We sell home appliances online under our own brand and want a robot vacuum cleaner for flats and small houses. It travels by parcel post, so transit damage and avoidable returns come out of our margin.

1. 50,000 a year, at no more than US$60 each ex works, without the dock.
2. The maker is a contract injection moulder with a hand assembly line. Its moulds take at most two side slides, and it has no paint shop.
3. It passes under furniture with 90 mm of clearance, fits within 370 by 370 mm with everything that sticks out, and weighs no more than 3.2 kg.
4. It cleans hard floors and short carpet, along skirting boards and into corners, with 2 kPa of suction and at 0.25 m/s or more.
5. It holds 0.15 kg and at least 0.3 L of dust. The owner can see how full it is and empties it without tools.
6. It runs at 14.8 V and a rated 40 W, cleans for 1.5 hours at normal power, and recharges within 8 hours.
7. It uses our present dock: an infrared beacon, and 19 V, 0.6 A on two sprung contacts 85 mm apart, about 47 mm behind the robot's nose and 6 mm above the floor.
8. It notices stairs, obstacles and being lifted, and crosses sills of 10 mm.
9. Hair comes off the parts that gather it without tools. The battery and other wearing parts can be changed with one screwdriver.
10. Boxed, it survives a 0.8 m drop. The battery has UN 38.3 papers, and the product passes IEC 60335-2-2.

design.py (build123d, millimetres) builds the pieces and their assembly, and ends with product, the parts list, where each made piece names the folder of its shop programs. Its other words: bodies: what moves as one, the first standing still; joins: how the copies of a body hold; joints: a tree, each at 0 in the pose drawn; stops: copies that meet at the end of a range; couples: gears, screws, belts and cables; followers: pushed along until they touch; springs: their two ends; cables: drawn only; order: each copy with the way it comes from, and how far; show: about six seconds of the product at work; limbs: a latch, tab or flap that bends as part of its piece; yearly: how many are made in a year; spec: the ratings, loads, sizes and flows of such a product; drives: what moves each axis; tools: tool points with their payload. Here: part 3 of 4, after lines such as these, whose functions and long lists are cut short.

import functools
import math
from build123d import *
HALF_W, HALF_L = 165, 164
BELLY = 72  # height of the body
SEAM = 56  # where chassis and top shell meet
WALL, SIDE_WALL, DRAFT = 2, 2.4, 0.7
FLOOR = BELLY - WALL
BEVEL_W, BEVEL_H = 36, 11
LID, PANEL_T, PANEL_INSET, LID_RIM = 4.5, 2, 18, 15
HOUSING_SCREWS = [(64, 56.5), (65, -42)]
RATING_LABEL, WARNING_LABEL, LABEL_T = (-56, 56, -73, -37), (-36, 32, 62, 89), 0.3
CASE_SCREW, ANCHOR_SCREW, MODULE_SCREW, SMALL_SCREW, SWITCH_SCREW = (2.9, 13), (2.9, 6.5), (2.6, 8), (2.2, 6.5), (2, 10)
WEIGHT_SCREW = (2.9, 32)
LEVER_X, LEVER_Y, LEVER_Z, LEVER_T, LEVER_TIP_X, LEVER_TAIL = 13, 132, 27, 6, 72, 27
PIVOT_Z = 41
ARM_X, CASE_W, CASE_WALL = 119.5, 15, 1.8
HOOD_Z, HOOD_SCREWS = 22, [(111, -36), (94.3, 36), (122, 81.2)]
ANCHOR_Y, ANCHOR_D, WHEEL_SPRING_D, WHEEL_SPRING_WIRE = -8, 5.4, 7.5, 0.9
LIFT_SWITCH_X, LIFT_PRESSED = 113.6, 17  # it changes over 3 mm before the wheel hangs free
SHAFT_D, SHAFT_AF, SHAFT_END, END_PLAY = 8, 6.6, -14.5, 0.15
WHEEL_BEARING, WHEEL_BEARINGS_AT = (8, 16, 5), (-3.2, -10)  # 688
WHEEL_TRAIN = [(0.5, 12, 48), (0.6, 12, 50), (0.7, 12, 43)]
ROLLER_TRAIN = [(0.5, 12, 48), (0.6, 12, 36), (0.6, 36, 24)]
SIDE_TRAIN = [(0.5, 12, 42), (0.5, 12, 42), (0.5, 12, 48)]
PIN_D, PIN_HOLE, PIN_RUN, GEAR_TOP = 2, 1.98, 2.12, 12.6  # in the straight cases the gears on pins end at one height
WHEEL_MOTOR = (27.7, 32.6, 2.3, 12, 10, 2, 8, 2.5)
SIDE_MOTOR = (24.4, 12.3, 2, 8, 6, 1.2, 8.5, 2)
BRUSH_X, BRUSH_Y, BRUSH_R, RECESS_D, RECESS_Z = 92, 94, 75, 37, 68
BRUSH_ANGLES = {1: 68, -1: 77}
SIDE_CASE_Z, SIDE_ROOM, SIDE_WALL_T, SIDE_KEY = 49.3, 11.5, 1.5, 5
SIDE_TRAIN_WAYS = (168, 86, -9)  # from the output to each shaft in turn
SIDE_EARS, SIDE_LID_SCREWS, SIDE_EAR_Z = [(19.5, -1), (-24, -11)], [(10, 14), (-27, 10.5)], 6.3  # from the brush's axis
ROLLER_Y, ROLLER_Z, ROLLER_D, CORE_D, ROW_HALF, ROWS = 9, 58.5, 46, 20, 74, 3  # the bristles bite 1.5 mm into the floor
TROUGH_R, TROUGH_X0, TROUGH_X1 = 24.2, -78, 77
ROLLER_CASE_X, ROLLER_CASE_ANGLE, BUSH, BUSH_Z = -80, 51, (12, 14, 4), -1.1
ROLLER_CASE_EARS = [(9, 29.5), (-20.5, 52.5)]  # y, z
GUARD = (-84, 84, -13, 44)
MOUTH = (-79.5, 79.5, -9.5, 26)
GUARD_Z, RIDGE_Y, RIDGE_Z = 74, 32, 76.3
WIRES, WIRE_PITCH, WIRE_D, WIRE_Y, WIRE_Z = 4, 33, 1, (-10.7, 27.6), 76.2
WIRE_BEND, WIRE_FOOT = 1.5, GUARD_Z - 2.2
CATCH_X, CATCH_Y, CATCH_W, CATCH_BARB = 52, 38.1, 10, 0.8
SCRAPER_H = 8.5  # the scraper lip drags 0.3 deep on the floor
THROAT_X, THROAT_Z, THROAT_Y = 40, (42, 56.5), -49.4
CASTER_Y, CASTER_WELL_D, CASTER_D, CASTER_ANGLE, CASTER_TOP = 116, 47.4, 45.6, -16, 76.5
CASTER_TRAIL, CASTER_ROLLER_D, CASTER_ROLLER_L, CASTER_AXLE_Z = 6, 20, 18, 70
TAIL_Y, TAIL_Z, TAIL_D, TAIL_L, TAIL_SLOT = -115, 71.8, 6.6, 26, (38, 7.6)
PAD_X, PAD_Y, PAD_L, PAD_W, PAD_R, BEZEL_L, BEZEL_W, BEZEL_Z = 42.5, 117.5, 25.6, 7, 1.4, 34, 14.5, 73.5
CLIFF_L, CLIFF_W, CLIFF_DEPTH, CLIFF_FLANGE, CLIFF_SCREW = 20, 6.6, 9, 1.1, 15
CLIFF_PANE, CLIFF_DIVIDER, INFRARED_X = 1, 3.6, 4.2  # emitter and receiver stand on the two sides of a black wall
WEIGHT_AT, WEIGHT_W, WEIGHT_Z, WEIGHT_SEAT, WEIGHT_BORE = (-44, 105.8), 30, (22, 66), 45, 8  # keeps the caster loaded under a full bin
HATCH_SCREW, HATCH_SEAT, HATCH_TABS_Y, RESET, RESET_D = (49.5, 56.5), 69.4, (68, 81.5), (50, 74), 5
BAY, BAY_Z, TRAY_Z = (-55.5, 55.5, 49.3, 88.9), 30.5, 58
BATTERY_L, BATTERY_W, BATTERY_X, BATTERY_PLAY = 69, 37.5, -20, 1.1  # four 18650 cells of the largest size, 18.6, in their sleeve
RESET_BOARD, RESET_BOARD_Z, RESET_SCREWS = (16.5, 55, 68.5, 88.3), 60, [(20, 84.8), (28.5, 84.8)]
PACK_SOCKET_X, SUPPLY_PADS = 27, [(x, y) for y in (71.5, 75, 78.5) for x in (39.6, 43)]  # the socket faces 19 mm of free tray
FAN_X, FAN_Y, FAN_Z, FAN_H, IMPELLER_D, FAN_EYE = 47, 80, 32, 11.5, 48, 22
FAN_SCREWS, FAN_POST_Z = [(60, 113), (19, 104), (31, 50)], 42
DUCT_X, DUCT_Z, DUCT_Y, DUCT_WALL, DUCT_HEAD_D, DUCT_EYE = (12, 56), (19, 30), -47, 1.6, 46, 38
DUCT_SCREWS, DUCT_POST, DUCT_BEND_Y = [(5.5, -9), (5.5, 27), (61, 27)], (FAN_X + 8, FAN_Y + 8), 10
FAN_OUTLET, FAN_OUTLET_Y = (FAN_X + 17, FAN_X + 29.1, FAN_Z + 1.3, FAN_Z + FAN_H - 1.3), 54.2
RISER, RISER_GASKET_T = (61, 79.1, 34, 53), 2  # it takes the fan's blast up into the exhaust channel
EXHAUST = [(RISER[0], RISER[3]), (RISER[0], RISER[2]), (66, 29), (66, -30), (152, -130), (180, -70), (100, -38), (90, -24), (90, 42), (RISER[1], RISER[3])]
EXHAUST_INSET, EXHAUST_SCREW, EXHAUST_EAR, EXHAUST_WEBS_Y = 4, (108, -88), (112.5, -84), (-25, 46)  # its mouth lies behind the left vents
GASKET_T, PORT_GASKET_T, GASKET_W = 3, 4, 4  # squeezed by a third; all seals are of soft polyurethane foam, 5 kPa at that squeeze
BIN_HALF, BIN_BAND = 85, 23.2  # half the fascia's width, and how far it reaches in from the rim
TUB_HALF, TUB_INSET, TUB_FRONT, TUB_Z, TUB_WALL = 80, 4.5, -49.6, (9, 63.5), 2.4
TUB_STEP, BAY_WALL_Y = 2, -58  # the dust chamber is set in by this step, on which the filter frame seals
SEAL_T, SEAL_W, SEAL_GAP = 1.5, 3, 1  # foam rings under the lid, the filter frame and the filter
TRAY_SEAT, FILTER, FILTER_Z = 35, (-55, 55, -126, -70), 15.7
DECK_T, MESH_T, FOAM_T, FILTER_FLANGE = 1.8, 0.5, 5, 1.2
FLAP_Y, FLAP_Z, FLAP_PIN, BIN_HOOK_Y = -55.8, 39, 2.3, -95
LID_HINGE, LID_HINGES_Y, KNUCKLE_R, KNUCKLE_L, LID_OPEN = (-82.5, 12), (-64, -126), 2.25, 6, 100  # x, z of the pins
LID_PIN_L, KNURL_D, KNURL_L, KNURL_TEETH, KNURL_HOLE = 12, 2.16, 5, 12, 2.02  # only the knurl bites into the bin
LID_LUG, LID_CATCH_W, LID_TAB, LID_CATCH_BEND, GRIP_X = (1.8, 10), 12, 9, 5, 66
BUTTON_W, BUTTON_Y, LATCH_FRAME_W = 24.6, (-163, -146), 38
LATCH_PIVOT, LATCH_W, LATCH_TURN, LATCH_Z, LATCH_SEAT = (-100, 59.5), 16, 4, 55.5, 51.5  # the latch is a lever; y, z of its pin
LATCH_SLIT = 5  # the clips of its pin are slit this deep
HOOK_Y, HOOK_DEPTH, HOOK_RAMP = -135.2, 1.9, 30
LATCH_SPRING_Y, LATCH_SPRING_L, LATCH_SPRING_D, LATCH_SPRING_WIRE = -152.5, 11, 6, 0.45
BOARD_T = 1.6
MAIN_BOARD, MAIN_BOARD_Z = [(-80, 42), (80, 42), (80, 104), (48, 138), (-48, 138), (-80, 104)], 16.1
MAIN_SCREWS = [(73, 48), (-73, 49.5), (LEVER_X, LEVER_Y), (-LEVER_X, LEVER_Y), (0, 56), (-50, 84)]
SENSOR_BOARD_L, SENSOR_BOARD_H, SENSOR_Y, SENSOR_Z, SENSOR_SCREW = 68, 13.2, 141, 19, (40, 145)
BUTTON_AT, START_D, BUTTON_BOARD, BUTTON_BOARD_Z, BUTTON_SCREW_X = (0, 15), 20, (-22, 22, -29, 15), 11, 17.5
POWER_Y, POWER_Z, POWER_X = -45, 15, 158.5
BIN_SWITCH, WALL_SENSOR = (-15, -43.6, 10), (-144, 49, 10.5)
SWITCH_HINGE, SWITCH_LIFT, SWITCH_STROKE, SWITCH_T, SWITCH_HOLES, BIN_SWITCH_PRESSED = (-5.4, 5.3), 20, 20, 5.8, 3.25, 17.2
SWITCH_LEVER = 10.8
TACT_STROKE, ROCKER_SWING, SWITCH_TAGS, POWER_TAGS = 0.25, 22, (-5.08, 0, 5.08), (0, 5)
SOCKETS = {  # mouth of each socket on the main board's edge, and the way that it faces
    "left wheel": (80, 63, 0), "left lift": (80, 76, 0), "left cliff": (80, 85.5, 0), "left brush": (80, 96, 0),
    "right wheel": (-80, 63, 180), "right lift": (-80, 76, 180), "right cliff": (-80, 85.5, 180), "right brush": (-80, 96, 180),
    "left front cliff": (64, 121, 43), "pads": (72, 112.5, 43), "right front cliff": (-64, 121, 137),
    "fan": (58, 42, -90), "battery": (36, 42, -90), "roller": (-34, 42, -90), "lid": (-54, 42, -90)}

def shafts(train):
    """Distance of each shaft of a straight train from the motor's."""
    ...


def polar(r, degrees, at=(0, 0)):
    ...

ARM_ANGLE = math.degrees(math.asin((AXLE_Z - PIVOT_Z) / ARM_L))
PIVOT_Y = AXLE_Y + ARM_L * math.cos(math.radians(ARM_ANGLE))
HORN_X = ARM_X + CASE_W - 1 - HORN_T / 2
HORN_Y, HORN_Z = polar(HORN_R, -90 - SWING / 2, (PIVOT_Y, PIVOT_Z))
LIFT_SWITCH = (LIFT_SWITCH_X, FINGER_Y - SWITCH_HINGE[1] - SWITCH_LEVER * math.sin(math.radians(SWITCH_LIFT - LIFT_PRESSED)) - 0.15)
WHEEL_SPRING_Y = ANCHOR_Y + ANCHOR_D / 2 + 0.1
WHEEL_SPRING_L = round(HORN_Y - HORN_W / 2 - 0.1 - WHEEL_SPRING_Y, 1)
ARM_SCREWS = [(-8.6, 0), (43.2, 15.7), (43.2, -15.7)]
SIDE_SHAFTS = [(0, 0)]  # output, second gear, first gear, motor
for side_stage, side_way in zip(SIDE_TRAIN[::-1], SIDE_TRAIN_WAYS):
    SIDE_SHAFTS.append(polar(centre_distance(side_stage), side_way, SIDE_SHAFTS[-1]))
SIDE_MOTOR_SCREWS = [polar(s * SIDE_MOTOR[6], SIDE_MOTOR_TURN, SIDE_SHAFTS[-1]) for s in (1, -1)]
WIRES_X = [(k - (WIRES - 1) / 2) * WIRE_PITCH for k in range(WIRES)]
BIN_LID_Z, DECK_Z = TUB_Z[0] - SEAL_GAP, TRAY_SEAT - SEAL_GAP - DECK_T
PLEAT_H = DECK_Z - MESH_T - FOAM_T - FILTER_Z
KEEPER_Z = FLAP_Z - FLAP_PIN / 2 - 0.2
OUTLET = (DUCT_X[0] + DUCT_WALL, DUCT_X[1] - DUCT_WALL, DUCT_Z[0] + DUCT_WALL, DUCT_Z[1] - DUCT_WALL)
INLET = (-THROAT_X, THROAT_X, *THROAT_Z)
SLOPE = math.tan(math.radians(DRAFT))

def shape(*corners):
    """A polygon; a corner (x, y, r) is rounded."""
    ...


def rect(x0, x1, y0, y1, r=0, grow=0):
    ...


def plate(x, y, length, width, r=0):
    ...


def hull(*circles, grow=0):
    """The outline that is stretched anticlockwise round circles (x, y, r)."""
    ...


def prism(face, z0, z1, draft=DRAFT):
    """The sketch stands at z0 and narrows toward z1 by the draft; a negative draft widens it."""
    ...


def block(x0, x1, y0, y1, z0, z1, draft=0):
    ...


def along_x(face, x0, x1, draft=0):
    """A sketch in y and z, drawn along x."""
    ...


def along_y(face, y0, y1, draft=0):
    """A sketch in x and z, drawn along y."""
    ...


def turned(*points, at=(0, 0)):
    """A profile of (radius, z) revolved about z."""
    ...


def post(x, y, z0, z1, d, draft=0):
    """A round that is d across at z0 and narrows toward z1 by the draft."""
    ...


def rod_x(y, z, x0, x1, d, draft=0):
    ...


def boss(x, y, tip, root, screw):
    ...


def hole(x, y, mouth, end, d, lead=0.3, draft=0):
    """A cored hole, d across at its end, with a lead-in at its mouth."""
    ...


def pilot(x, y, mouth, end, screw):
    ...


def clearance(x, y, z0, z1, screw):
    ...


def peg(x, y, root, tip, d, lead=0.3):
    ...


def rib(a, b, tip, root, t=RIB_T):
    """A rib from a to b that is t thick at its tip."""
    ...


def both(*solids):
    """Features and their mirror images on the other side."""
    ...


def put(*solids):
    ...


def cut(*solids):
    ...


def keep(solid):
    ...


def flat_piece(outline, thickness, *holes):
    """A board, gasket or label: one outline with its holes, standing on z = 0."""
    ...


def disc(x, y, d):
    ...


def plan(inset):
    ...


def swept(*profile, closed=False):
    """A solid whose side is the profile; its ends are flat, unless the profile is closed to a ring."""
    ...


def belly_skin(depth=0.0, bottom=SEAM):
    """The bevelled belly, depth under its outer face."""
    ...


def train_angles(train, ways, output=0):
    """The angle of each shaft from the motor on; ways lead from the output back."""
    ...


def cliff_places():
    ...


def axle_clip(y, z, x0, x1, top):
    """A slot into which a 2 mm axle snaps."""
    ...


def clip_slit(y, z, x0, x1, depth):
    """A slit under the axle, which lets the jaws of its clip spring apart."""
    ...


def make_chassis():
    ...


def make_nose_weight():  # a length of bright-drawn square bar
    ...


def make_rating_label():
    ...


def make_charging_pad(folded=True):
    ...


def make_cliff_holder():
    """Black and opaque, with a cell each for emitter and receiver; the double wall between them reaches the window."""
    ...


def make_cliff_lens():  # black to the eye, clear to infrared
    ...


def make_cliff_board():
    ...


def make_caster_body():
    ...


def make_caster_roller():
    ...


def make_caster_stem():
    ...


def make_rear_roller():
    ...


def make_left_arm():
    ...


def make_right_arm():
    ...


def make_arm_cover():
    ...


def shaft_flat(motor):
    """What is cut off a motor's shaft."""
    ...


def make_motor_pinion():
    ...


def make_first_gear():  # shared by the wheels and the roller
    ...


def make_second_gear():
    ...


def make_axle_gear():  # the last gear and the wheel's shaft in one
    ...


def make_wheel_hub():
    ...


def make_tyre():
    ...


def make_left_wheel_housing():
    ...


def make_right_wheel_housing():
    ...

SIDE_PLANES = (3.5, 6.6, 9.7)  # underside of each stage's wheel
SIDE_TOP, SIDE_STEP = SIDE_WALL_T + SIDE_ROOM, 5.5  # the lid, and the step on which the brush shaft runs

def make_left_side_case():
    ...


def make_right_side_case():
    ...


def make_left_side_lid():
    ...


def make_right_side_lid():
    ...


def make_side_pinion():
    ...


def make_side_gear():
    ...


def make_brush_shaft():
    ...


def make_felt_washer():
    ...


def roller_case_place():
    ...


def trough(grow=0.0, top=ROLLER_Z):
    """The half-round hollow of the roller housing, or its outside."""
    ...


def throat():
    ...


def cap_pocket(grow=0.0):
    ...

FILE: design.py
@functools.cache
def make_roller_housing():
    rear, front, shelf, under = ROLLER_Y - TROUGH_R, ROLLER_Y + TROUGH_R, GUARD[3] + 1.3, ROLLER_Z - WALL
    (low, high), face = THROAT_Z, ROLLER_CASE_X
    with BuildPart() as housing:
        put(trough(WALL), block(face - 2, TROUGH_X1 + WALL, rear - WALL, shelf, ROLLER_Z, FLOOR, DRAFT), block(face - 2, TROUGH_X1 + WALL, front, shelf, under, ROLLER_Z), cap_pocket(1.8),
            block(-THROAT_X - WALL, THROAT_X + WALL, THROAT_Y + 1, ROLLER_Y - 10, ROLLER_Z, low - WALL, DRAFT),
            *[block(-THROAT_X - GASKET_W - 0.3, THROAT_X + GASKET_W + 0.3, THROAT_Y, THROAT_Y + 2.2, ROLLER_Z, z, DRAFT) for z in (low - GASKET_W, high + GASKET_W)])
        ears = [prism(hull((x, y, 5), (x, edge, 6.3)), under, ROLLER_Z, 0) for (x, y), edge in zip(HOUSING_SCREWS, (shelf - 4, rear - 2))]
        ears += [rib((x, y), (x, edge), under - 6, under + 1, 1.6) for (x, y), edge in zip(HOUSING_SCREWS, (front, rear))]
        ears += [s for x, y in HOUSING_SCREWS for s in (boss(x, y, ROLLER_Z - 12, ROLLER_Z - 1, CASE_SCREW), peg(x, y, under, ROLLER_Z + 1, 6))]
        (y0, z0), (y1, z1) = ROLLER_CASE_EARS
        lugs = [block(face - 2, face + 9, y0 - 2.8, y0 + 2.8, z0 - 2.8, ROLLER_Z - TROUGH_R, -DRAFT), block(face - 2, face + 9, y1 - 2.8, rear, z1 - 2.8, ROLLER_Z, -DRAFT)]
        put(*both(*ears), *lugs, *[boss(x, y, DUCT_Z[1], ROLLER_Z - 5, MODULE_SCREW) for x, y in DUCT_SCREWS])
        cut(trough(), block(TROUGH_X0, TROUGH_X1, rear, front, ROLLER_Z, BELLY, -DRAFT), block(TROUGH_X0, TROUGH_X1, front + WALL, shelf - 2.4, ROLLER_Z, BELLY, -DRAFT), cap_pocket(), throat(),
            block(-HALF_W, face, -HALF_L, HALF_L, 0, BELLY), block(-HALF_W, HALF_W, -HALF_L, HALF_L, FLOOR, BELLY + 1), rod_x(ROLLER_Y, ROLLER_Z, face - 1, TROUGH_X0 + 1, 17.6),
            *[Plane.YZ.location * pilot(y, z, face, face + 7.4, MODULE_SCREW) for y, z in ROLLER_CASE_EARS],
            *[pilot(x, y, DUCT_Z[1], DUCT_Z[1] + 7.4, MODULE_SCREW) for x, y in DUCT_SCREWS],
            *both(*[pilot(x, y, ROLLER_Z + 1, ROLLER_Z - 11, CASE_SCREW) for x, y in HOUSING_SCREWS],
                  block(CATCH_X - CATCH_W / 2 - 0.3, CATCH_X + CATCH_W / 2 + 0.3, CATCH_Y - 1.3, CATCH_Y + 1.5, under - 1, ROLLER_Z + 1),
                  block(WIRES_X[-1] - 4.3, WIRES_X[-1] + 4.3, rear - 4, rear + 1, FLOOR - 3.2, BELLY)))
        lead_in = along_x(shape((CATCH_Y + 1.5, under + 1), (shelf - 1.5, under + 1), (shelf - 1.5, FLOOR - 0.5), (CATCH_Y + 1.5, ROLLER_Z)), 0, TROUGH_X1)  # takes each catch of the guard to its slot
        put(*both(*[lead_in.intersect(rib((x, front), (x, shelf), FLOOR, under, 1.4)).solids()[0] for x in (CATCH_X - 3, CATCH_X + 3)]))
    return housing.part


def roller_sweep(grow=0.0):
    """The room that the guard leaves for the roller, from wire to wire."""
    ends = [TROUGH_X0, *[x + s * 1.1 for x in WIRES_X for s in (-1, 1)], TROUGH_X1]
    room = rod_x(ROLLER_Y, ROLLER_Z, -HALF_W, HALF_W, ROLLER_D + 0.9 + grow)
    return [room.intersect(block(a, b, -HALF_L, HALF_L, FLOOR - 3, BELLY + ROLLER_D, 1)).solids()[0] for a, b in zip(ends[::2], ends[1::2])]


@functools.cache
def make_roller_guard():
    x0, x1, y0, y1 = GUARD
    barb, point = ROLLER_Z - WALL - 0.1, CATCH_Y + 1.5 + CATCH_BARB
    with BuildPart() as guard:
        put(prism(rect(*GUARD, 5), FLOOR, GUARD_Z, 3))
        cut(block(MOUTH[0], MOUTH[1], RIDGE_Y, y1 + 1, BELLY + 0.4, RIDGE_Z + 1, -3))
        ramp = shape((MOUTH[3], BELLY), (MOUTH[3], GUARD_Z + 1.2), (RIDGE_Y - 1.4, GUARD_Z + 1.2), (RIDGE_Y - 0.8, RIDGE_Z, 0.5), (RIDGE_Y + 0.8, RIDGE_Z, 0.5), (RIDGE_Y + 1.3, RIDGE_Z - 1.2), (y1 - 4, BELLY + 1), (y1 - 3.6, BELLY))
        put(along_x(ramp, MOUTH[0] - 0.3, MOUTH[1] + 0.3))
        hollow = shape((WIRE_Y[1] + 3.2, FLOOR), (WIRE_Y[1] + 3.4, GUARD_Z - 1.2), (RIDGE_Y + 2, GUARD_Z - 0.8), (CATCH_Y - 1.2, BELLY - 0.4), (CATCH_Y - 1, FLOOR))
        cut(block(*MOUTH, FLOOR, RIDGE_Z + 1, -1), along_x(hollow, MOUTH[0] + 1, MOUTH[1] - 1),
            block(MOUTH[0], MOUTH[1], y0 - 1, y0 + 1.2, BELLY - 0.2, RIDGE_Z), *[post(x, y, WIRE_FOOT, RIDGE_Z, WIRE_D + 0.06) for x in WIRES_X for y in WIRE_Y])
        catch = shape((CATCH_Y - 0.1, FLOOR + 0.5), (CATCH_Y + 0.05, barb - 4.2), (CATCH_Y + 0.9, barb - 4.2), (point, barb - 1.3), (point, barb - 1), (CATCH_Y + 1.35, barb + 0.2), (CATCH_Y + 1.5, FLOOR + 0.5))
        tab = shape((y0 + 1.3, FLOOR + 0.5), (y0 + 1.3, FLOOR - 2), (y0 - 3, FLOOR - 2), (y0 - 3, FLOOR - 0.8), (y0 - 1.4, FLOOR - 0.1), (y0 + 0.1, FLOOR - 0.1), (y0 + 0.1, FLOOR + 0.5))
        put(*both(along_x(catch, CATCH_X - 6, CATCH_X + 6).intersect(block(CATCH_X - CATCH_W / 2, CATCH_X + CATCH_W / 2, 0, y1 + 9, BELLY, 0, DRAFT)).solids()[0], along_x(tab, WIRES_X[-1] - 4, WIRES_X[-1] + 4)))
        cut(*both(block(CATCH_X - CATCH_W / 2, CATCH_X + CATCH_W / 2, CATCH_Y + 1.48, point + 0.6, FLOOR - 0.01, RIDGE_Z, -DRAFT)), *roller_sweep())
    return guard.part


def make_guard_wire():
    rear, front = WIRE_Y
    with BuildPart() as wire:
        with BuildLine(Plane.YZ):
            FilletPolyline((rear, WIRE_FOOT), (rear, WIRE_Z), (front, WIRE_Z), (front, WIRE_FOOT), radius=WIRE_BEND)
        with BuildSketch(Plane.XY.offset(WIRE_FOOT)):
            with Locations((0, rear)):
                Circle(WIRE_D / 2)
        sweep()
    return wire.part


def make_scraper_lip():
    return flat_piece(plate(0, 0, 2 * MOUTH[1] - 1, SCRAPER_H, 0.5), 1)


# Air duct and gaskets

def duct_outline(grow=0.0, mouth=DUCT_Y):
    x0, x1, r = DUCT_X[0] - grow, DUCT_X[1] + grow, DUCT_HEAD_D / 2 + grow
    neck = -math.degrees(math.acos((x1 - FAN_X) / r))
    with BuildSketch() as sketch:
        with BuildLine():
            Polyline(polar(r, 170, (FAN_X, FAN_Y)), (x0, DUCT_BEND_Y), (x0, mouth), (x1, mouth), polar(r, neck, (FAN_X, FAN_Y)))
            ThreePointArc(*[polar(r, a, (FAN_X, FAN_Y)) for a in (neck, 60, 170)])
        make_face()
    return sketch.face()


def exhaust_outline(inset=0.0, mouth=EXHAUST_INSET):
    """The channel from the fan's outlet to the vents; it ends mouth inside the rim."""
    outline = shape(*EXHAUST)
    return (Face(outline.outer_wire().offset_2d(-inset, Kind.INTERSECTION)) if inset else outline).intersect(plan(mouth)).faces()[0]


def riser(wall=0.0):
    x0, x1, y0, y1 = RISER
    top, foot = FAN_OUTLET[3] + SEAL_W - wall, DUCT_Z[1] - 1 - wall
    hood = along_x(shape((y1 + 1, foot), (y1 + 1, top), (y1 - 5 + wall / 2, top), (y0 + 0.5 + wall, DUCT_Z[1] - wall / 2), (y0 + 0.4 + wall, foot)), x0 - 1, x1 + 1)
    return hood.intersect(block(x0 + wall, x1 - wall, y0, y1 - wall, DUCT_Z[0] + DUCT_WALL, top + 1, DRAFT)).solids()[0]


def riser_port(reach=0.0):
    return along_y(rect(*FAN_OUTLET, 1), RISER[3] - 2.5, RISER[3] + 1 + reach, -DRAFT)


def duct_ears():
    ears = [hull((x, y, 3.6), (DUCT_X[0] + 5, y, 4.5)) for x, y in DUCT_SCREWS[:2]]
    return [*ears, plate(*DUCT_SCREWS[2], 12, 8), hull((*EXHAUST_SCREW, 3.6), (*EXHAUST_EAR, 4.5))]


def duct_webs(z0, z1):
    return [block(DUCT_X[1] - 1, 67, y - 4, y + 4, z0, z1) for y in EXHAUST_WEBS_Y]


def duct_flange(z0, z1):
    return block(OUTLET[0] - GASKET_W, OUTLET[1] + GASKET_W, DUCT_Y, DUCT_Y + 2, z0, z1, DRAFT)


@functools.cache
def make_duct():
    """Two channels side by side: from the bin to the fan, and from the fan to the vents."""
    low, high = DUCT_Z
    rim = low + DUCT_WALL
    with BuildPart() as duct:
        put(prism(duct_outline(), rim, high), duct_flange(rim, OUTLET[3] + GASKET_W), prism(exhaust_outline(), rim, high), riser(),
            *[prism(ear, high - 1.8, high, 0) for ear in duct_ears()], *duct_webs(high - 1.8, high))
        cut(prism(duct_outline(-DUCT_WALL, DUCT_Y - 2), rim, high - DUCT_WALL), post(FAN_X, FAN_Y, low, high + 1, DUCT_EYE), prism(exhaust_outline(DUCT_WALL, 0), rim, high - DUCT_WALL),
            riser(DUCT_WALL), riser_port(), *[clearance(x, y, low, high + 1, MODULE_SCREW) for x, y in (*DUCT_SCREWS, EXHAUST_SCREW)])
    return duct.part


@functools.cache
def make_duct_cover():
    low = DUCT_Z[0]
    rim = low + DUCT_WALL
    with BuildPart() as cover:
        put(prism(duct_outline(), low, rim, 0), duct_flange(rim, rim - GASKET_W), post(*DUCT_POST, low + 1, MAIN_BOARD_Z, 4, 3), prism(exhaust_outline(), low, rim, 0), *duct_webs(low, rim))
        put(prism(duct_outline(-DUCT_WALL - 0.1, DUCT_Y + 3), rim, rim + 0.8, 0).cut(prism(duct_outline(-DUCT_WALL - 1.1, DUCT_Y), low, rim + 1, 0)),  # locating lips
            prism(exhaust_outline(DUCT_WALL + 0.1, EXHAUST_INSET + 3), rim, rim + 0.8, 0).cut(prism(exhaust_outline(DUCT_WALL + 1.1, 0), low, rim + 1, 0)))
        put(boss(*MAIN_SCREWS[0], MAIN_BOARD_Z, rim, MODULE_SCREW), post(*MAIN_SCREWS[0], rim, rim + 3.7, 5, 3))  # it carries a corner of the main board
        cut(pilot(*MAIN_SCREWS[0], MAIN_BOARD_Z, MAIN_BOARD_Z + 7, MODULE_SCREW))
    return cover.part


def port_gasket(port):
    return flat_piece(rect(*port, 3, GASKET_W), PORT_GASKET_T, rect(*port, 1))


def make_duct_gasket():
    return port_gasket(OUTLET)


def make_throat_gasket():
    return port_gasket(INLET)


def make_exhaust_gasket():
    x0, x1, z0, z1 = FAN_OUTLET
    return flat_piece(plate(0, 0, x1 - x0 + 2 * SEAL_W, z1 - z0 + 2 * SEAL_W, 3), RISER_GASKET_T, plate(0, 0, x1 - x0, z1 - z0, 1))


def make_fan_gasket():
    return flat_piece(disc(0, 0, DUCT_HEAD_D), GASKET_T, disc(0, 0, DUCT_EYE))


# Dust bin

def tub_outline(inset=0.0):
    box = rect(-TUB_HALF + inset, TUB_HALF - inset, -2 * HALF_L, TUB_FRONT - inset)
    with BuildSketch() as sketch:
        add(plan(TUB_INSET + inset))
        add(box, mode=Mode.INTERSECT)
        fillet([v for v in sketch.vertices() if abs(v.X) > TUB_HALF - 10], 7 - inset)
    return sketch.face()


def latch_pocket(grow=0.0):
    return rect(-BUTTON_W / 2 - 2.3, BUTTON_W / 2 + 2.3, -HALF_L - 5, LATCH_PIVOT[0] + 6, 1 + grow, grow)


def bin_ports():
    return [along_y(rect(*port, 2), TUB_FRONT + 3, TUB_FRONT - 3.2 - step) for port, step in ((INLET, TUB_STEP), (OUTLET, 0))]


def lid_hinges():
    """The place of each hinge of the lid, between its lug and its knuckle; z points out through the knuckle."""
    return [Plane((LID_HINGE[0], y, LID_HINGE[1]), x_dir=(1, 0, 0), z_dir=(0, s, 0)).location for y, s in zip(LID_HINGES_Y, (1, -1))]


def lug_bore(place):
    return place * hole(0, 0, 0, -KNUCKLE_L, KNURL_HOLE)


def knuckle_bore(place):
    return place * post(0, 0, -1, KNUCKLE_L + 1, PIN_RUN)


def tub_body(wall=0.0):
    low, high = TUB_Z
    body = prism(tub_outline(TUB_STEP + wall), low, high - 0.8 * wall)
    return body.cut(block(-HALF_W, HALF_W, -2 * HALF_L, 0, SEAM, BELLY).cut(belly_skin(WALL + wall / 2, SEAM - 3) if not wall else Pos(0, 0, -0.85 * wall) * belly_skin(WALL, SEAM - 3)))

@functools.cache
def make_bin():  # behind the fascia
    low, high = TUB_Z
    seat, (pivot_y, pivot_z), clip = LATCH_SEAT, LATCH_PIVOT, LATCH_W / 2 + 1.4
    lugs = [block(1 - TUB_HALF, LID_HINGE[0] - KNUCKLE_R, y, y - s * (KNUCKLE_L + 1.2), low, LID_HINGE[1] + KNUCKLE_R, DRAFT) for y, s in zip(LID_HINGES_Y, (1, -1))]
    with BuildPart() as tub:
        put(tub_body(), prism(tub_outline(), low, TRAY_SEAT + 1.8), *lugs, block(TUB_HALF - 1, TUB_HALF + LID_LUG[0], BIN_HOOK_Y - 8, BIN_HOOK_Y + 8, low, low + LID_LUG[1], DRAFT))
        cut(tub_body(TUB_WALL).cut(prism(latch_pocket(1.8), seat - 1.8, BELLY, -DRAFT)), prism(tub_outline(TUB_WALL - 0.9), low, TRAY_SEAT), prism(latch_pocket(), seat, BELLY, -DRAFT),
            *bin_ports(), *map(lug_bore, lid_hinges()))
        put(peg(0, LATCH_SPRING_Y, seat - 1, seat + 2.5, 4.6), *both(block(THROAT_X + 2.7, THROAT_X + 5, TUB_FRONT - TUB_STEP - 1.5, FLAP_Y - 2.8, KEEPER_Z, high - 1, -DRAFT)))
        put(*both(rib((clip, pivot_y - 4), (clip, pivot_y + 4), pivot_z + 2.5, seat - 1, 2), rib((13.3, pivot_y), (15.5, pivot_y), pivot_z + 2.5, seat - 1, 2)))  # clips and end stops of the latch's pin
        cut(*both(axle_clip(pivot_y, pivot_z, clip - 1.5, clip + 1.5, pivot_z + 2.5), clip_slit(pivot_y, pivot_z, clip - 1.5, clip + 1.5, LATCH_SLIT)))
        r = FLAP_PIN / 2 + 0.15  # notches for the flap's pins
        cut(*both(along_x(shape((FLAP_Y - r - 0.05, KEEPER_Z), (FLAP_Y + r + 0.05, KEEPER_Z), (FLAP_Y + r, FLAP_Z + r, r - 0.05), (FLAP_Y - r, FLAP_Z + r, r - 0.05)), THROAT_X + 1, THROAT_X + 6)))
    return tub.part


@functools.cache
def fascia_body(wall=0.0):
    lean = 0.5 + 1.05 * wall
    return swept((lean - 0.1, LID + 0.3), (lean + 0.4, BELLY - BEVEL_H + 0.2 - 0.7 * wall, 3.5 - wall), (BEVEL_W, BELLY - wall * 1.04))


def fascia_room(wall):
    """The fascia's body with the pad that stands out behind the button."""
    half = BUTTON_W / 2 + 2.9
    return fascia_body(wall).fuse(prism(rect(-half, half, BUTTON_Y[0] - 3, BUTTON_Y[1], 3.2 - wall, -wall), LID + 0.3, BELLY - BEVEL_H + 0.5 - 0.8 * wall))


@functools.cache
def make_bin_fascia():
    rear, front = BUTTON_Y
    edge, frame = -HALF_L + BIN_BAND, LATCH_FRAME_W / 2
    with BuildPart() as fascia:
        put(fascia_room(0))
        cut(fascia_room(WALL))
        ladder = [rib((TUB_HALF - TUB_STEP - 0.05, y), (BIN_HALF - 0.5, y), SEAM - 4, BELLY, 1.6) for y in (-132, -137, -142)] + [rib((BIN_HALF - 0.9, -120), (BIN_HALF - 0.9, -HALF_L), SEAM - 4, BELLY, 2)]
        stops = [rib((BUTTON_W / 2 + 0.2, y), (BUTTON_W / 2 + 2, y), LATCH_Z + 1.5, BELLY, 1.6) for y in (front - 3.5, front - 10)]
        put(*both(*[s.intersect(fascia_body(WALL / 2)).solids()[0] for s in ladder + stops]))
        # the raised frame round the button, with its ribs
        crest = Pos(0, 0, 1.2) * fascia_body()
        ring = prism(rect(-frame, frame, rear - 9, edge - 0.2, 7), SEAM, BELLY, 0).cut(prism(rect(-frame + 1.6, frame - 1.6, rear - 12, edge - 1.8, 5.4), SEAM, BELLY, 0))
        spokes = [block(x - 0.6, x + 0.6, front + 0.2, edge - 1, SEAM, BELLY) for x in (-10, -5, 0, 5, 10)] + both(*[block(BUTTON_W / 2 + 0.2, frame - 1, y - 0.6, y + 0.6, SEAM, BELLY) for y in (front - 3.5, front - 10)])
        put(ring.fuse(*spokes).intersect(crest).solids()[0].cut(fascia_body(WALL / 2)).intersect(prism(plan(3), 0, BELLY, 0)).solids()[0])
        cut(prism(plan(BIN_BAND), 0, BELLY + 1, 0), prism(rect(-BUTTON_W / 2, BUTTON_W / 2, rear, front, 2.2, 0.2), LATCH_SEAT - 1, BELLY, 0))
        keep(block(-BIN_HALF, BIN_HALF, -2 * HALF_L, -100, BELLY, 0, DRAFT))
    return fascia.part


def latch_bore(reach=0.0):
    return rod_x(*LATCH_PIVOT, -LATCH_W / 2 - 0.5, LATCH_W / 2 + 0.5 + reach, PIN_RUN)


@functools.cache
def make_bin_latch():
    """A lever with the button at its end and the hook between button and pin."""
    (rear, front), (pivot_y, pivot_z) = BUTTON_Y, LATCH_PIVOT
    half, top, crown, edge, side = BUTTON_W / 2, LATCH_Z + 1.5, BELLY - 5.2, TUB_Z[1] + 0.4, LATCH_W / 2
    peak, foot = edge + HOOK_DEPTH, pivot_z + 2.5
    toe = HOOK_Y + 1.1 + (peak - foot) / math.tan(math.radians(HOOK_RAMP))
    with BuildPart() as latch:
        put(prism(rect(-half, half, rear, front, 2), LATCH_Z, BELLY))
        keep(along_x(shape((front + 1, LATCH_Z), (front + 1, crown + 0.2), (rear + 0.2, crown - 3.4, 2.5), (rear - 0.3, LATCH_Z)), -BUTTON_W, BUTTON_W))
        hook = shape((HOOK_Y - 0.1, LATCH_Z), (HOOK_Y + 0.05, edge), (HOOK_Y + 0.35, peak), (HOOK_Y + 1.1, peak), (toe, foot), (toe + 0.1, LATCH_Z))  # its catch face lies square to the line to the pin
        wings, tongue = rect(-half - 2.1, half + 2.1, rear + 3, front - 2, 1), rect(-side, side, front - 1, pivot_y + 2.6)
        put(*[prism(outline, LATCH_Z, top, 0) for outline in (wings, tongue)], *both(block(side - 2.2, side, front - 1, pivot_y + 2.6, LATCH_Z, foot, DRAFT)),
            along_x(hook, -side, side).intersect(block(-6.5, 6.5, -HALF_L, 0, LATCH_Z, BELLY, DRAFT)).solids()[0])
        cut(prism(rect(-half, half, rear + 0.6, front, 1, -1.6), LATCH_Z, LATCH_SEAT + LATCH_SPRING_L), block(-4.6, 4.6, HOOK_Y + 1.9, toe - 1.7, LATCH_Z, foot - 0.5, DRAFT), latch_bore())
        put(peg(0, LATCH_SPRING_Y, LATCH_SEAT + LATCH_SPRING_L + 0.5, LATCH_Z + 4, 4.6))
    return latch.part


def lid_window(z0, z1):
    """The opening through which the barb of the lid's catch is moulded."""
    return block(TUB_HALF + 0.6, TUB_HALF + LID_LUG[0] + 0.3, BIN_HOOK_Y - LID_CATCH_W / 2, BIN_HOOK_Y + LID_CATCH_W / 2, z0, z1)


@functools.cache
def make_bin_lid():  # it swings on two pins, and a thumb on the tab frees its catch
    low, x, lug, half = BIN_LID_Z, TUB_HALF + LID_LUG[0], TUB_Z[0] + LID_LUG[1], LID_CATCH_W / 2
    (hinge_x, hinge_z), r = LID_HINGE, KNUCKLE_R
    with BuildPart() as lid:
        put(prism(tub_outline(-1), low - 2, low, 0), prism(tub_outline(SEAL_W), low, FILTER_Z).cut(prism(tub_outline(SEAL_W + 1.6), low, FILTER_Z, -DRAFT)))
        hook = shape((x + 0.3, low - 2), (x + 1.9, low - 2), (x + 1.65, lug + LID_TAB), (x + 0.35, lug + LID_TAB), (x + 0.25, lug + 3.2), (x - 0.85, lug + 0.6), (x - 0.85, lug + 0.2), (x + 0.15, lug), (x + 0.3, low))
        put(block(x - 3, x + 1.9, BIN_HOOK_Y - half - 3, BIN_HOOK_Y + half + 3, low - 2, low),
            along_y(hook, BIN_HOOK_Y - half - 1, BIN_HOOK_Y + half + 1).intersect(block(0, HALF_W, BIN_HOOK_Y - half, BIN_HOOK_Y + half, low - 2, SEAM, DRAFT)).solids()[0])
        knuckle = along_y(shape((hinge_x - r, low - 2), (hinge_x + r, low - 2), (hinge_x + r - 0.1, hinge_z + r, r - 0.15), (hinge_x - r + 0.1, hinge_z + r, r - 0.15)), -HALF_L, 0)
        put(*[knuckle.intersect(block(-HALF_W, 0, y + 0.15 * s, y + KNUCKLE_L * s, low - 2, SEAM, DRAFT)).solids()[0] for y, s in zip(LID_HINGES_Y, (1, -1))])
        put(*[rib((k, FILTER[2] - SEAL_W), (k, FILTER[3] + SEAL_W), FILTER_Z, low - 1, 1.5) for k in (-40, 0, 40)],  # they press filter and frame on their gaskets
            rib((SEAL_W + 1 - TUB_HALF, BIN_HOOK_Y), (TUB_HALF - SEAL_W - 1, BIN_HOOK_Y), FILTER_Z, low - 1, 1.5))
        cut(lid_window(low - 3, low + 0.1), *map(knuckle_bore, lid_hinges()))
    return lid.part


def make_lid_gasket():
    return flat_piece(tub_outline(-0.1), SEAL_T, tub_outline(SEAL_W - 0.1))


def make_frame_gasket():
    return flat_piece(tub_outline(TUB_WALL - 0.55), SEAL_T, tub_outline(TUB_WALL - 0.55 + SEAL_W))


def make_filter_gasket():
    return flat_piece(rect(*FILTER, 1.5 + SEAL_W, SEAL_W), SEAL_T, rect(*FILTER, 1.5))


@functools.cache
def make_filter_frame():  # parts the dust chamber from the clean side
    x0, x1, y0, y1 = FILTER
    with BuildPart() as frame:
        put(prism(tub_outline(TUB_WALL - 0.35), DECK_Z, DECK_Z + DECK_T, 0), prism(rect(*FILTER, 3, 1.8), DECK_Z, FILTER_Z + FILTER_FLANGE + SEAL_GAP))
        # it is lifted out by these grips with the filters in it; the lid's rim stands on their ends, and holds it on its gasket against the suction
        grips = [rib((x, -HALF_L), (x, y), FILTER_Z, DECK_Z + 1, 1.6) for x, y in ((-GRIP_X, TUB_FRONT), (0, y0 - 2 * SEAL_W), (GRIP_X, TUB_FRONT))]
        put(*[grip.intersect(prism(tub_outline(TUB_WALL), DECK_Z + 1, BIN_LID_Z)).solids()[0] for grip in grips])
        cut(prism(rect(*FILTER, 1.5, 0.2), DECK_Z, FILTER_Z, -DRAFT))
        with BuildSketch(Plane.XY.offset(DECK_Z)):
            with Locations(((x0 + x1) / 2, (y0 + y1) / 2)):
                with GridLocations((x1 - x0 - 4) / 5, (y1 - y0 - 4) / 2, 5, 2):
                    RectangleRounded((x1 - x0 - 4) / 5 - 2, (y1 - y0 - 4) / 2 - 2, 2)
        extrude(amount=DECK_T, mode=Mode.SUBTRACT)
    return frame.part


def make_filter_mesh():
    return flat_piece(rect(*FILTER, 1.5), MESH_T)


def make_filter_foam():
    return flat_piece(rect(*FILTER, 1.5), FOAM_T)


def make_pleated_filter():
    x0, x1, y0, y1 = FILTER
    crests = [(x0 + 1 + (x1 - x0 - 2) * k / 40, 1 + (PLEAT_H - 3.5) * (k % 2)) for k in range(41)]
    with BuildPart() as pleats:
        put(prism(rect(*FILTER, 1.5), 0, PLEAT_H, 0), prism(rect(*FILTER, 1.5 + SEAL_W, SEAL_W), 0, FILTER_FLANGE, 0))
        cut(prism(rect(*FILTER, 0, -1.5), 0, PLEAT_H, 0))
        put(along_y(shape(*crests, *[(x, z + 1.5) for x, z in crests[::-1]]), y0 + 1, y1 - 1))
    return pleats.part


def make_inlet_flap():  # y runs from its hinge to its free edge
    reach = THROAT_Z[1] + 1.5 - FLAP_Z
    with BuildPart() as flap:
        put(prism(rect(-THROAT_X - 2, THROAT_X + 2, 0, reach, 0.5), -FLAP_PIN / 2 - 0.05, 0, 0), rod_x(0, 0, -THROAT_X - 5, THROAT_X + 5, FLAP_PIN))
    return flap.part


def make_flap_keeper():  # shuts the notches in which the flap hangs
    wall = TUB_FRONT - TUB_STEP - TUB_WALL - SLOPE * (KEEPER_Z - TUB_Z[0])
    with BuildPart() as keeper:
        put(prism(rect(-THROAT_X - 5, THROAT_X + 5, FLAP_Y - 2.8, wall, 0.5), KEEPER_Z, KEEPER_Z - 1.8, 0))
    return keeper.part


# Boards

def socket_pegs(x, y, poles):
    """The 3 mm holes for the two pegs of a Micro-Fit 43650 socket that faces -y."""
    return [(x + s * (1.5 * (poles - 1) - 2.15), y + 4.65) for s in (1, -1)]


MAIN_PEGS, RESET_PEGS = socket_pegs(-SOCKETS["battery"][0], SOCKETS["battery"][1], 6), socket_pegs(PACK_SOCKET_X, RESET_BOARD[2], 5)


def make_main_board():
    """Its parts face the lid: it is turned over about y."""
    return flat_piece(shape(*[(x, y, 2) for x, y in MAIN_BOARD]), BOARD_T, *[disc(-x, y, 3) for x, y in MAIN_SCREWS], *[disc(x, y, 3) for x, y in MAIN_PEGS])


def make_sensor_board():
    return flat_piece(plate(0, 0, SENSOR_BOARD_L, SENSOR_BOARD_H, 1), BOARD_T)


def make_button_board():
    return flat_piece(rect(*BUTTON_BOARD, 2), BOARD_T, *[disc(s * BUTTON_SCREW_X, 0, 2.5) for s in (1, -1)])


def make_reset_board():
    return flat_piece(rect(*RESET_BOARD, 1.5), BOARD_T, *[disc(x, y, 2.5) for x, y in RESET_SCREWS], *[disc(x, y, 3) for x, y in RESET_PEGS])


# Standard parts and bought units

def pan_screw(d, length, head_d, head_h, point):
    with BuildPart() as screw:
        put(turned((0, -length), (d / 2 - point[0], -length), (d / 2, point[1] - length), (d / 2, 0), (head_d / 2, 0), (head_d / 2, head_h, 0.45 * head_h), (0, head_h)))
        cut(*[Rot(0, 0, a) * prism(plate(0, 0, 0.55 * head_d, 0.13 * head_d), head_h, 0.4 * head_h, 8) for a in (0, 90)])
    return screw.part


def make_tapping_screw(screw):
    d, length = screw
    return pan_screw(d, length, 1.9 * d, 0.83 * d, (0.4 * d, 0.8 * d))


def make_machine_screw(d, length):
    return pan_screw(d, length, 2 * d, 0.8 * d, (0.12 * d, 0.12 * d))


def make_pin(d, length):
    with BuildPart() as pin:
        Cylinder(d / 2, length, align=(Align.CENTER, Align.CENTER, Align.MIN))
        chamfer(pin.edges().filter_by(GeomType.CIRCLE), d / 10)
    return pin.part


def make_lid_pin():
    star = shape(*[polar(PIN_D / 2 - 0.04 if k % 2 else KNURL_D / 2, 180 / KNURL_TEETH * k) for k in range(2 * KNURL_TEETH)])
    with BuildPart() as pin:
        put(make_pin(PIN_D, LID_PIN_L), prism(star, 0.5, 0.5 + KNURL_L, 0))
    return pin.part


def make_ring(bore, outside, length):
    """A bush, or a coil spring at its fitted length."""
    with BuildPart() as ring:
        put(post(0, 0, 0, length, outside))
        cut(post(0, 0, 0, length, bore))
    return ring.part


def make_inner_ring(bore, outside, width):
    return make_ring(bore, bore + 0.325 * (outside - bore), width)


def make_outer_ring(bore, outside, width):
    shield, race = (bore + 0.325 * (outside - bore)) / 2 + 0.03, outside / 2 - 0.16 * (outside - bore)
    with BuildPart() as ring:
        put(turned((shield, 0.3), (race, 0.3), (race, 0), (outside / 2, 0), (outside / 2, width), (race, width), (race, width - 0.3), (shield, width - 0.3)))
    return ring.part


def make_grommet():
    with BuildPart() as grommet:
        put(turned((2, 0), (4.5, 0, 0.6), (4.5, 1.5), (3, 1.5), (3, 3), (4.5, 3), (4.5, 4.5, 0.6), (2, 4.5)))
    return grommet.part


def make_motor(size, encoder=False):
    """A can motor with its face on z = 0."""
    d, length, shaft, _, boss_d, boss_h, spacing, thread = size
    cap = min(5.5, length / 5)
    with BuildPart() as motor:
        put(turned((0, boss_h), (boss_d / 2, boss_h), (boss_d / 2, 0), (d / 2, 0, 0.9), (d / 2, cap - length), (d / 2 - 0.5, cap - length), (d / 2 - 0.5, -length), (boss_d / 2, -length), (boss_d / 2, -length - 2), (0, -length - 2)))
        put(*[block(s * 0.33 * d - 0.2, s * 0.33 * d + 0.2, -1.3, 1.3, -length, -length - 0.9 * cap) for s in (1, -1)])
        if encoder:  # Hall board and magnet disc on the tail
            put(post(0, 0, -length - 2, -length - 3.4, 23), post(0, 0, -length - 3.4, -length - 6.5, 13))
        cut(post(0, 0, boss_h, -boss_h - 1, shaft + 0.04), *[post(0, s * spacing, 0, -5, thread) for s in (1, -1)])
    return motor.part


def make_motor_shaft(size):
    with BuildPart() as shaft:
        put(peg(0, 0, -size[5] - 0.9, size[3], size[2], 0.2))
        cut(shaft_flat(size))
    return shaft.part


def volute(grow=0.0):
    """A spiral that opens clockwise into an outlet toward -y."""
    start, rise, neck = IMPELLER_D / 2 + 1.5 + grow, 3.6, FAN_Y - FAN_OUTLET_Y + 1.4
    spiral = lambda a: polar(start + rise * (-45 - a) / 315, a)
    with BuildSketch() as sketch:
        with BuildLine():
            for a in (-45, -150, -255):
                ThreePointArc(spiral(a), spiral(a - 52.5), spiral(a - 105))
            Line(spiral(-360), spiral(-45))
        make_face()
        add(rect(FAN_OUTLET[0] - FAN_X - grow, start + rise, grow - neck, 0))
    return sketch.face()


@functools.cache
def make_fan_housing():
    """The fixed part of a brushless blower, with its inlet on z = 0."""
    ear = FAN_POST_Z - FAN_Z - 3
    with BuildPart() as fan:
        put(prism(volute(1.4), 0, FAN_H, 0), *[prism(hull((x - FAN_X, y - FAN_Y, 5.4), (0, 0, 9)), ear, ear + 1.5, 0) for x, y in FAN_SCREWS],
            post(0, 0, FAN_H, FAN_H + 1, 14), post(0, 0, FAN_H + 1, FAN_H + 2.4, 36), post(0, 0, FAN_H + 2, FAN_H + 8.6, 23))
        cut(prism(volute(), 1.3, FAN_H - 1.3, 0), post(0, 0, 0, 2, FAN_EYE), post(0, 0, 0, 2 * FAN_H, 3.06), *[post(x - FAN_X, y - FAN_Y, 0, FAN_H, 6) for x, y in FAN_SCREWS])
    return fan.part


@functools.cache
def make_fan_rotor():
    """Its impeller, shaft and the motor's bell."""
    r, low, high = IMPELLER_D / 2, 1.7, FAN_H - 1.7
    with BuildPart() as rotor:
        put(post(0, 0, high - 1, high, IMPELLER_D), make_ring(FAN_EYE, IMPELLER_D, 0.8).moved(Pos(0, 0, low)), post(0, 0, 5, FAN_H + 10, 3), post(0, 0, high, 5, 8, 15),
            turned((0, FAN_H + 9), (12, FAN_H + 9), (12, FAN_H + 3), (14, FAN_H + 3), (14, FAN_H + 10.4, 1.5), (0, FAN_H + 10.4)))
        with BuildSketch(Plane.XY.offset(low + 0.4)):
            with BuildLine():
                ThreePointArc(polar(12, 0), polar(18, 32), polar(r - 0.2, 55))
                Line(polar(r - 0.2, 55), polar(r - 0.2, 58))
                ThreePointArc(polar(r - 0.2, 58), polar(18, 36.5), polar(12, 6))
                Line(polar(12, 6), polar(12, 0))
            vane = make_face(mode=Mode.PRIVATE)
            with PolarLocations(0, 9):
                add(vane)
        extrude(amount=high - low - 0.8)
    return rotor.part


def make_battery():
    """Four 18650 cells in a shrunk sleeve."""
    half = BATTERY_W / 2
    with BuildPart() as pack:
        put(along_x(plate(0, half, BATTERY_W, BATTERY_W, half / 2), -BATTERY_L / 2, BATTERY_L / 2))
        cut(*[rod_x(*polar(half + 7, 90 * k, (0, half)), -BATTERY_L, BATTERY_L, 16) for k in range(4)])
    return pack.part


def make_microswitch():
    with BuildPart() as case:
        put(block(-6.4, 6.4, -1.5, 5, 0, SWITCH_T), *[block(x - 0.25, x + 0.25, -5, -1, 2.3, 3.5) for x in SWITCH_TAGS])
        cut(*both(post(SWITCH_HOLES, 0, 0, SWITCH_T, 2.2)), post(*SWITCH_HINGE, 1.2, 4.6, 1.3))
    return case.part


def make_microswitch_lever():
    """Its hinge lies on z."""
    with BuildPart() as lever:
        Cylinder(0.6, 3.2)
        Box(SWITCH_LEVER, 0.3, 3.2, align=(Align.MIN, Align.CENTER, Align.CENTER))
    return lever.part


def make_tact_switch():
    with BuildPart() as body:
        put(block(-3, 3, -3, 3, 0, 3.5), *[block(-4.5, 4.5, y - 0.35, y + 0.35, 0, 0.3) for y in (-2.25, 2.25)])
        cut(post(0, 0, 2.2, 4, 3.7))
    return body.part


def make_tact_plunger(height):
    with BuildPart() as plunger:
        put(peg(0, 0, 2.7, height, 3.5, 0.15))
    return plunger.part


def make_light_gate():
    """A slotted photo-interrupter; its beam runs along y."""
    with BuildPart() as gate:
        put(block(-2.1, 2.1, -3.4, 3.4, 0, 5.6))
        cut(block(-3, 3, -1.5, 1.5, 1.6, 6))
    return gate.part


def make_power_switch():
    """A 15 x 10.5 rocker switch, with its rim on z = 0."""
    with BuildPart() as housing:
        put(prism(plate(0, 0, 15, 10.5, 1), 0, 1.5, 0), block(-6.6, 6.6, -4.1, 4.1, 0, -10.5), *[block(x - 0.4, x + 0.4, -1.4, 1.4, -10, -16.5) for x in POWER_TAGS],
            *both(along_y(shape((6.5, -1.95), (7.3, -2.4), (6.5, -6.8)), -1.9, 1.9)))
        cut(block(-5.6, 5.6, -3.4, 3.4, -4, 2), Plane.XZ.location * post(0, 0.75, -3.85, 3.85, 1.3))
    return housing.part


def make_power_rocker():
    """Its pivot lies on y."""
    with BuildPart() as rocker:
        put(along_y(shape((0, 1.05), (5, 2), (5, -1.6), (-5, -1.6), (-5, 2)), -3.25, 3.25), Plane.XZ.location * post(0, 0, -3.8, 3.8, 1.2))
    return rocker.part


# Where the pieces lie: the first of each pair is the left one

SIDES = {"left": 1, "right": -1}
X, Y, Z = Vector(1, 0, 0), Vector(0, 1, 0), Vector(0, 0, 1)
FLIP, ONTO_X = Rot(180, 0, 0), Plane.YZ.location


def pairs(points):
    return [(s * x, y) for s in SIDES.values() for x, y in points]


def side_point(s, point, z=0.0):
    return Pos(s * (BRUSH_X + point[0]), BRUSH_Y + point[1], SIDE_CASE_Z + z)


def straight_train(case, train, output=0):
    """The place of each shaft of a straight gear case, from the motor's on."""
    return [case * Pos(u, 0) * Rot(0, 0, a) for u, a in zip(shafts(train), train_angles(train, [180] * len(train), output))]


def side_train(s):
    angles = train_angles(SIDE_TRAIN, [90 + s * (way - 90) for way in SIDE_TRAIN_WAYS], BRUSH_ANGLES[s])
    return [side_point(s, point) * Rot(0, 0, a) for point, a in zip(SIDE_SHAFTS[::-1], angles)]


def lever_place(switch, pressed=0.0):
    return switch * Pos(*SWITCH_HINGE, SWITCH_T / 2) * Rot(0, 0, SWITCH_LIFT - pressed)


ARMS = [Plane((s * ARM_X, PIVOT_Y, PIVOT_Z), x_dir=(0, *polar(1, 180 - ARM_ANGLE)), z_dir=s * X).location for s in SIDES.values()]
WHEEL_GEARS = [straight_train(arm, WHEEL_TRAIN) for arm in ARMS]
WHEELS = [gears[-1] for gears in WHEEL_GEARS]
SIDE_GEARS = [side_train(s) for s in SIDES.values()]
SIDE_MOTORS = [side_point(s, SIDE_SHAFTS[3]) * Rot(0, 0, s * SIDE_TRAIN_WAYS[2]) for s in SIDES.values()]
BRUSHES = [gears[-1] * Pos(0, 0, -SIDE_CASE_Z) for gears in SIDE_GEARS]
ROLLER, ROLLER_CASE = Pos(0, ROLLER_Y, ROLLER_Z), roller_case_place().location
ROLLER_GEARS = straight_train(ROLLER_CASE, ROLLER_TRAIN, ROLLER_CASE_ANGLE)
IDLE_BEARING = ROLLER * ONTO_X * Pos(0, 0, TROUGH_X1 + 0.3)
CASTER = Location((0, CASTER_Y, 0), (0, 0, CASTER_ANGLE))
CASTER_AXLE, TAIL_AXLE = CASTER * Pos(0, CASTER_TRAIL, CASTER_AXLE_Z) * ONTO_X, Pos(0, TAIL_Y, TAIL_Z) * ONTO_X
LEVERS = [Pos(s * LEVER_X, LEVER_Y) for s in SIDES.values()]
LEVER_SPRINGS = [Plane((s * 1.5, LEVER_Y - LEVER_TAIL, LEVER_Z + LEVER_T / 2), z_dir=s * X).location for s in SIDES.values()]
WHEEL_SPRINGS = [Plane((s * HORN_X, WHEEL_SPRING_Y, HORN_Z), z_dir=Y).location for s in SIDES.values()]
LATCH_SPRING, LATCH_PIN = Pos(0, LATCH_SPRING_Y, LATCH_SEAT), Pos(0, *LATCH_PIVOT) * ONTO_X
RISER_FACE = Pos(sum(FAN_OUTLET[:2]) / 2, RISER[3] - SLOPE * (FAN_Z + FAN_H / 2 - OUTLET[2]), FAN_Z + FAN_H / 2) * Rot(DRAFT - 90, 0, 0)
LIFT_SWITCHES = [Plane((s * LIFT_SWITCH[0], LIFT_SWITCH[1], HOOD_Z - SWITCH_T * (s > 0)), x_dir=s * X, z_dir=s * Z).location for s in SIDES.values()]
BIN_SWITCH_PLACE = Location(BIN_SWITCH, (0, 0, 180))
SWITCH_SCREWS = [Pos(x, y, HOOD_Z - SWITCH_T) * FLIP for x, y in pairs([(LIFT_SWITCH[0] - SWITCH_HOLES, LIFT_SWITCH[1])])] + [BIN_SWITCH_PLACE * Pos(-SWITCH_HOLES, 0, SWITCH_T)]
POWER = Plane((POWER_X, POWER_Y, POWER_Z), x_dir=Z, z_dir=X).location
ROCKER = POWER * Pos(0, 0, 0.75)
START_SWITCH, RESET_SWITCH = Pos(*BUTTON_AT, BUTTON_BOARD_Z - BOARD_T) * FLIP, Location((*RESET, RESET_BOARD_Z + BOARD_T), (0, 0, 90))
CLIFF_BOARDS = [place * Pos(0, 0, -CLIFF_DEPTH - CLIFF_FLANGE - 1) for place in cliff_places()]
WALL_BOARD = Plane(Vector(WALL_SENSOR) + X / 2, x_dir=Y, z_dir=-X).location
FAN, FLAP = Pos(FAN_X, FAN_Y, FAN_Z), Pos(0, FLAP_Y, FLAP_Z) * Plane.XZ.location
BAY_Y = (BAY[2] + BAY[3]) / 2

if __name__ == "__main__":
    case_screw, module_screw, small_screw = map(make_tapping_screw, (CASE_SCREW, MODULE_SCREW, SMALL_SCREW))
    can_screw, flat_motor_screw = make_machine_screw(WHEEL_MOTOR[7], 5), make_machine_screw(SIDE_MOTOR[7], 4)
    assembly = Compound(children=[
        Location() * make_chassis(),  # Chassis-1
        Pos(0, 0, BELLY - LABEL_T) * make_rating_label(),  # Rating label-1
        *[Pos(x, y) * make_charging_pad() for x, y in pairs([(PAD_X, PAD_Y)])],  # Charging pad
        *[place * make_cliff_holder() for place in cliff_places()],  # Cliff holder
        *[place * Pos(0, 0, -CLIFF_PANE) * make_cliff_lens() for place in cliff_places()],  # Cliff lens
        *[place * make_cliff_board() for place in (*CLIFF_BOARDS, WALL_BOARD)],  # Infrared board
        *[place * Pos(CLIFF_SCREW, 0) * FLIP * small_screw for place in CLIFF_BOARDS],  # Cliff screw
        Pos(*WEIGHT_AT) * make_nose_weight(),  # Nose weight-1
        Pos(*WEIGHT_AT, WEIGHT_Z[0]) * FLIP * make_tapping_screw(WEIGHT_SCREW),  # Weight screw-1

        CASTER * make_caster_body(),  # Caster body-1
        CASTER * make_caster_stem(),  # Caster stem-1
        CASTER_AXLE * Pos(0, 0, -13) * make_pin(PIN_D, 26),  # Caster axle-1
        CASTER_AXLE * make_caster_roller(),  # Caster roller-1
        TAIL_AXLE * Pos(0, 0, -18) * make_pin(PIN_D, 36),  # Rear axle-1
        TAIL_AXLE * make_rear_roller(),  # Rear roller-1

        ARMS[0] * make_left_arm(),  # Left arm-1
        ARMS[1] * make_right_arm(),  # Right arm-1
        *[arm * make_arm_cover() for arm in ARMS],  # Arm cover
        *[arm * Pos(*point, CASE_W) * small_screw for arm in ARMS for point in ARM_SCREWS],  # Arm screw
        *[arm * make_motor(WHEEL_MOTOR, encoder=True) for arm in ARMS],  # Wheel motor
        *[gears[0] * make_motor_shaft(WHEEL_MOTOR) for gears in WHEEL_GEARS],  # Wheel motor shaft
        *[case * Pos(0, s * WHEEL_MOTOR[6], CASE_WALL) * can_screw for case in (*ARMS, ROLLER_CASE) for s in (1, -1)],  # Motor screw
        *[gears[0] * make_motor_pinion() for gears in (*WHEEL_GEARS, ROLLER_GEARS)],  # Motor pinion
        *[gears[1] * make_first_gear() for gears in (*WHEEL_GEARS, ROLLER_GEARS)],  # First gear
        *[gears[1] * Pos(0, 0, 1) * make_pin(PIN_D, 14) for gears in (*WHEEL_GEARS, ROLLER_GEARS)],  # First pin
        *[gears[2] * make_second_gear() for gears in WHEEL_GEARS],  # Second gear
        *[gears[2] * Pos(0, 0, -1) * make_pin(PIN_D, 16) for gears in WHEEL_GEARS],  # Second pin
        *[wheel * make_axle_gear() for wheel in WHEELS],  # Axle gear
        *[wheel * Pos(0, 0, z) * make_outer_ring(*WHEEL_BEARING) for wheel in WHEELS for z in WHEEL_BEARINGS_AT],  # Wheel bearing outer ring
        *[wheel * Pos(0, 0, z) * make_inner_ring(*WHEEL_BEARING) for wheel in WHEELS for z in WHEEL_BEARINGS_AT],  # Wheel bearing inner ring
        *[wheel * make_wheel_hub() for wheel in WHEELS],  # Wheel hub
        *[wheel * make_tyre() for wheel in WHEELS],  # Tyre
        *[wheel * Pos(0, 0, SHAFT_END - 2) * FLIP * module_screw for wheel in WHEELS],  # Wheel screw
        Location() * make_left_wheel_housing(),  # Left wheel housing-1
        Location() * make_right_wheel_housing(),  # Right wheel housing-1
        *[Pos(x, y, PIVOT_Z - 2.6) * FLIP * module_screw for x, y in pairs(HOOD_SCREWS)],  # Wheel housing screw
        *[place * make_ring(WHEEL_SPRING_D - 2 * WHEEL_SPRING_WIRE, WHEEL_SPRING_D, WHEEL_SPRING_L) for place in WHEEL_SPRINGS],  # Wheel spring
        *[Pos(x, y, HORN_Z - 1.7) * make_ring(3.2, 7, 0.5) for x, y in pairs([(HORN_X, ANCHOR_Y)])],  # Anchor washer
        *[Pos(x, y, HORN_Z - 1.7) * FLIP * make_tapping_screw(ANCHOR_SCREW) for x, y in pairs([(HORN_X, ANCHOR_Y)])],  # Anchor screw
        *[place * make_microswitch() for place in (*LIFT_SWITCHES, BIN_SWITCH_PLACE)],  # Microswitch
        *[place * make_microswitch_lever() for place in (*[lever_place(switch, LIFT_PRESSED) for switch in LIFT_SWITCHES], lever_place(BIN_SWITCH_PLACE, BIN_SWITCH_PRESSED))],  # Microswitch lever
        *[place * make_tapping_screw(SWITCH_SCREW) for place in SWITCH_SCREWS],  # Switch screw

        side_point(1, (0, 0)) * make_left_side_case(),  # Left side gear case-1
        side_point(-1, (0, 0)) * make_right_side_case(),  # Right side gear case-1
        side_point(1, (0, 0)) * make_left_side_lid(),  # Left side gear lid-1
        side_point(-1, (0, 0)) * make_right_side_lid(),  # Right side gear lid-1
        *[side_point(s, point, SIDE_TOP + 1.6) * small_screw for s in SIDES.values() for point in SIDE_LID_SCREWS],  # Side lid screw
        *[side_point(s, point, SIDE_EAR_Z - 1.8) * FLIP * module_screw for s in SIDES.values() for point in SIDE_EARS],  # Side case screw
        *[place * make_motor(SIDE_MOTOR) for place in SIDE_MOTORS],  # Side motor
        *[gears[0] * make_motor_shaft(SIDE_MOTOR) for gears in SIDE_GEARS],  # Side motor shaft
        *[side_point(s, point, SIDE_WALL_T) * flat_motor_screw for s in SIDES.values() for point in SIDE_MOTOR_SCREWS],  # Side motor screw
        *[gears[0] * make_side_pinion() for gears in SIDE_GEARS],  # Side pinion
        *[gears[1] * Pos(0, 0, SIDE_PLANES[0]) * make_side_gear() for gears in SIDE_GEARS],  # First side gear
        *[gears[2] * Pos(0, 0, SIDE_PLANES[1]) * make_side_gear() for gears in SIDE_GEARS],  # Second side gear
        *[gears[k] * Pos(0, 0, k) * make_pin(PIN_D, 12) for gears in SIDE_GEARS for k in (1, 2)],  # Side pin

        *[gears[3] * make_brush_shaft() for gears in SIDE_GEARS],  # Brush shaft
        *[brush * Pos(0, 0, RECESS_Z) * make_felt_washer() for brush in BRUSHES],  # Felt washer
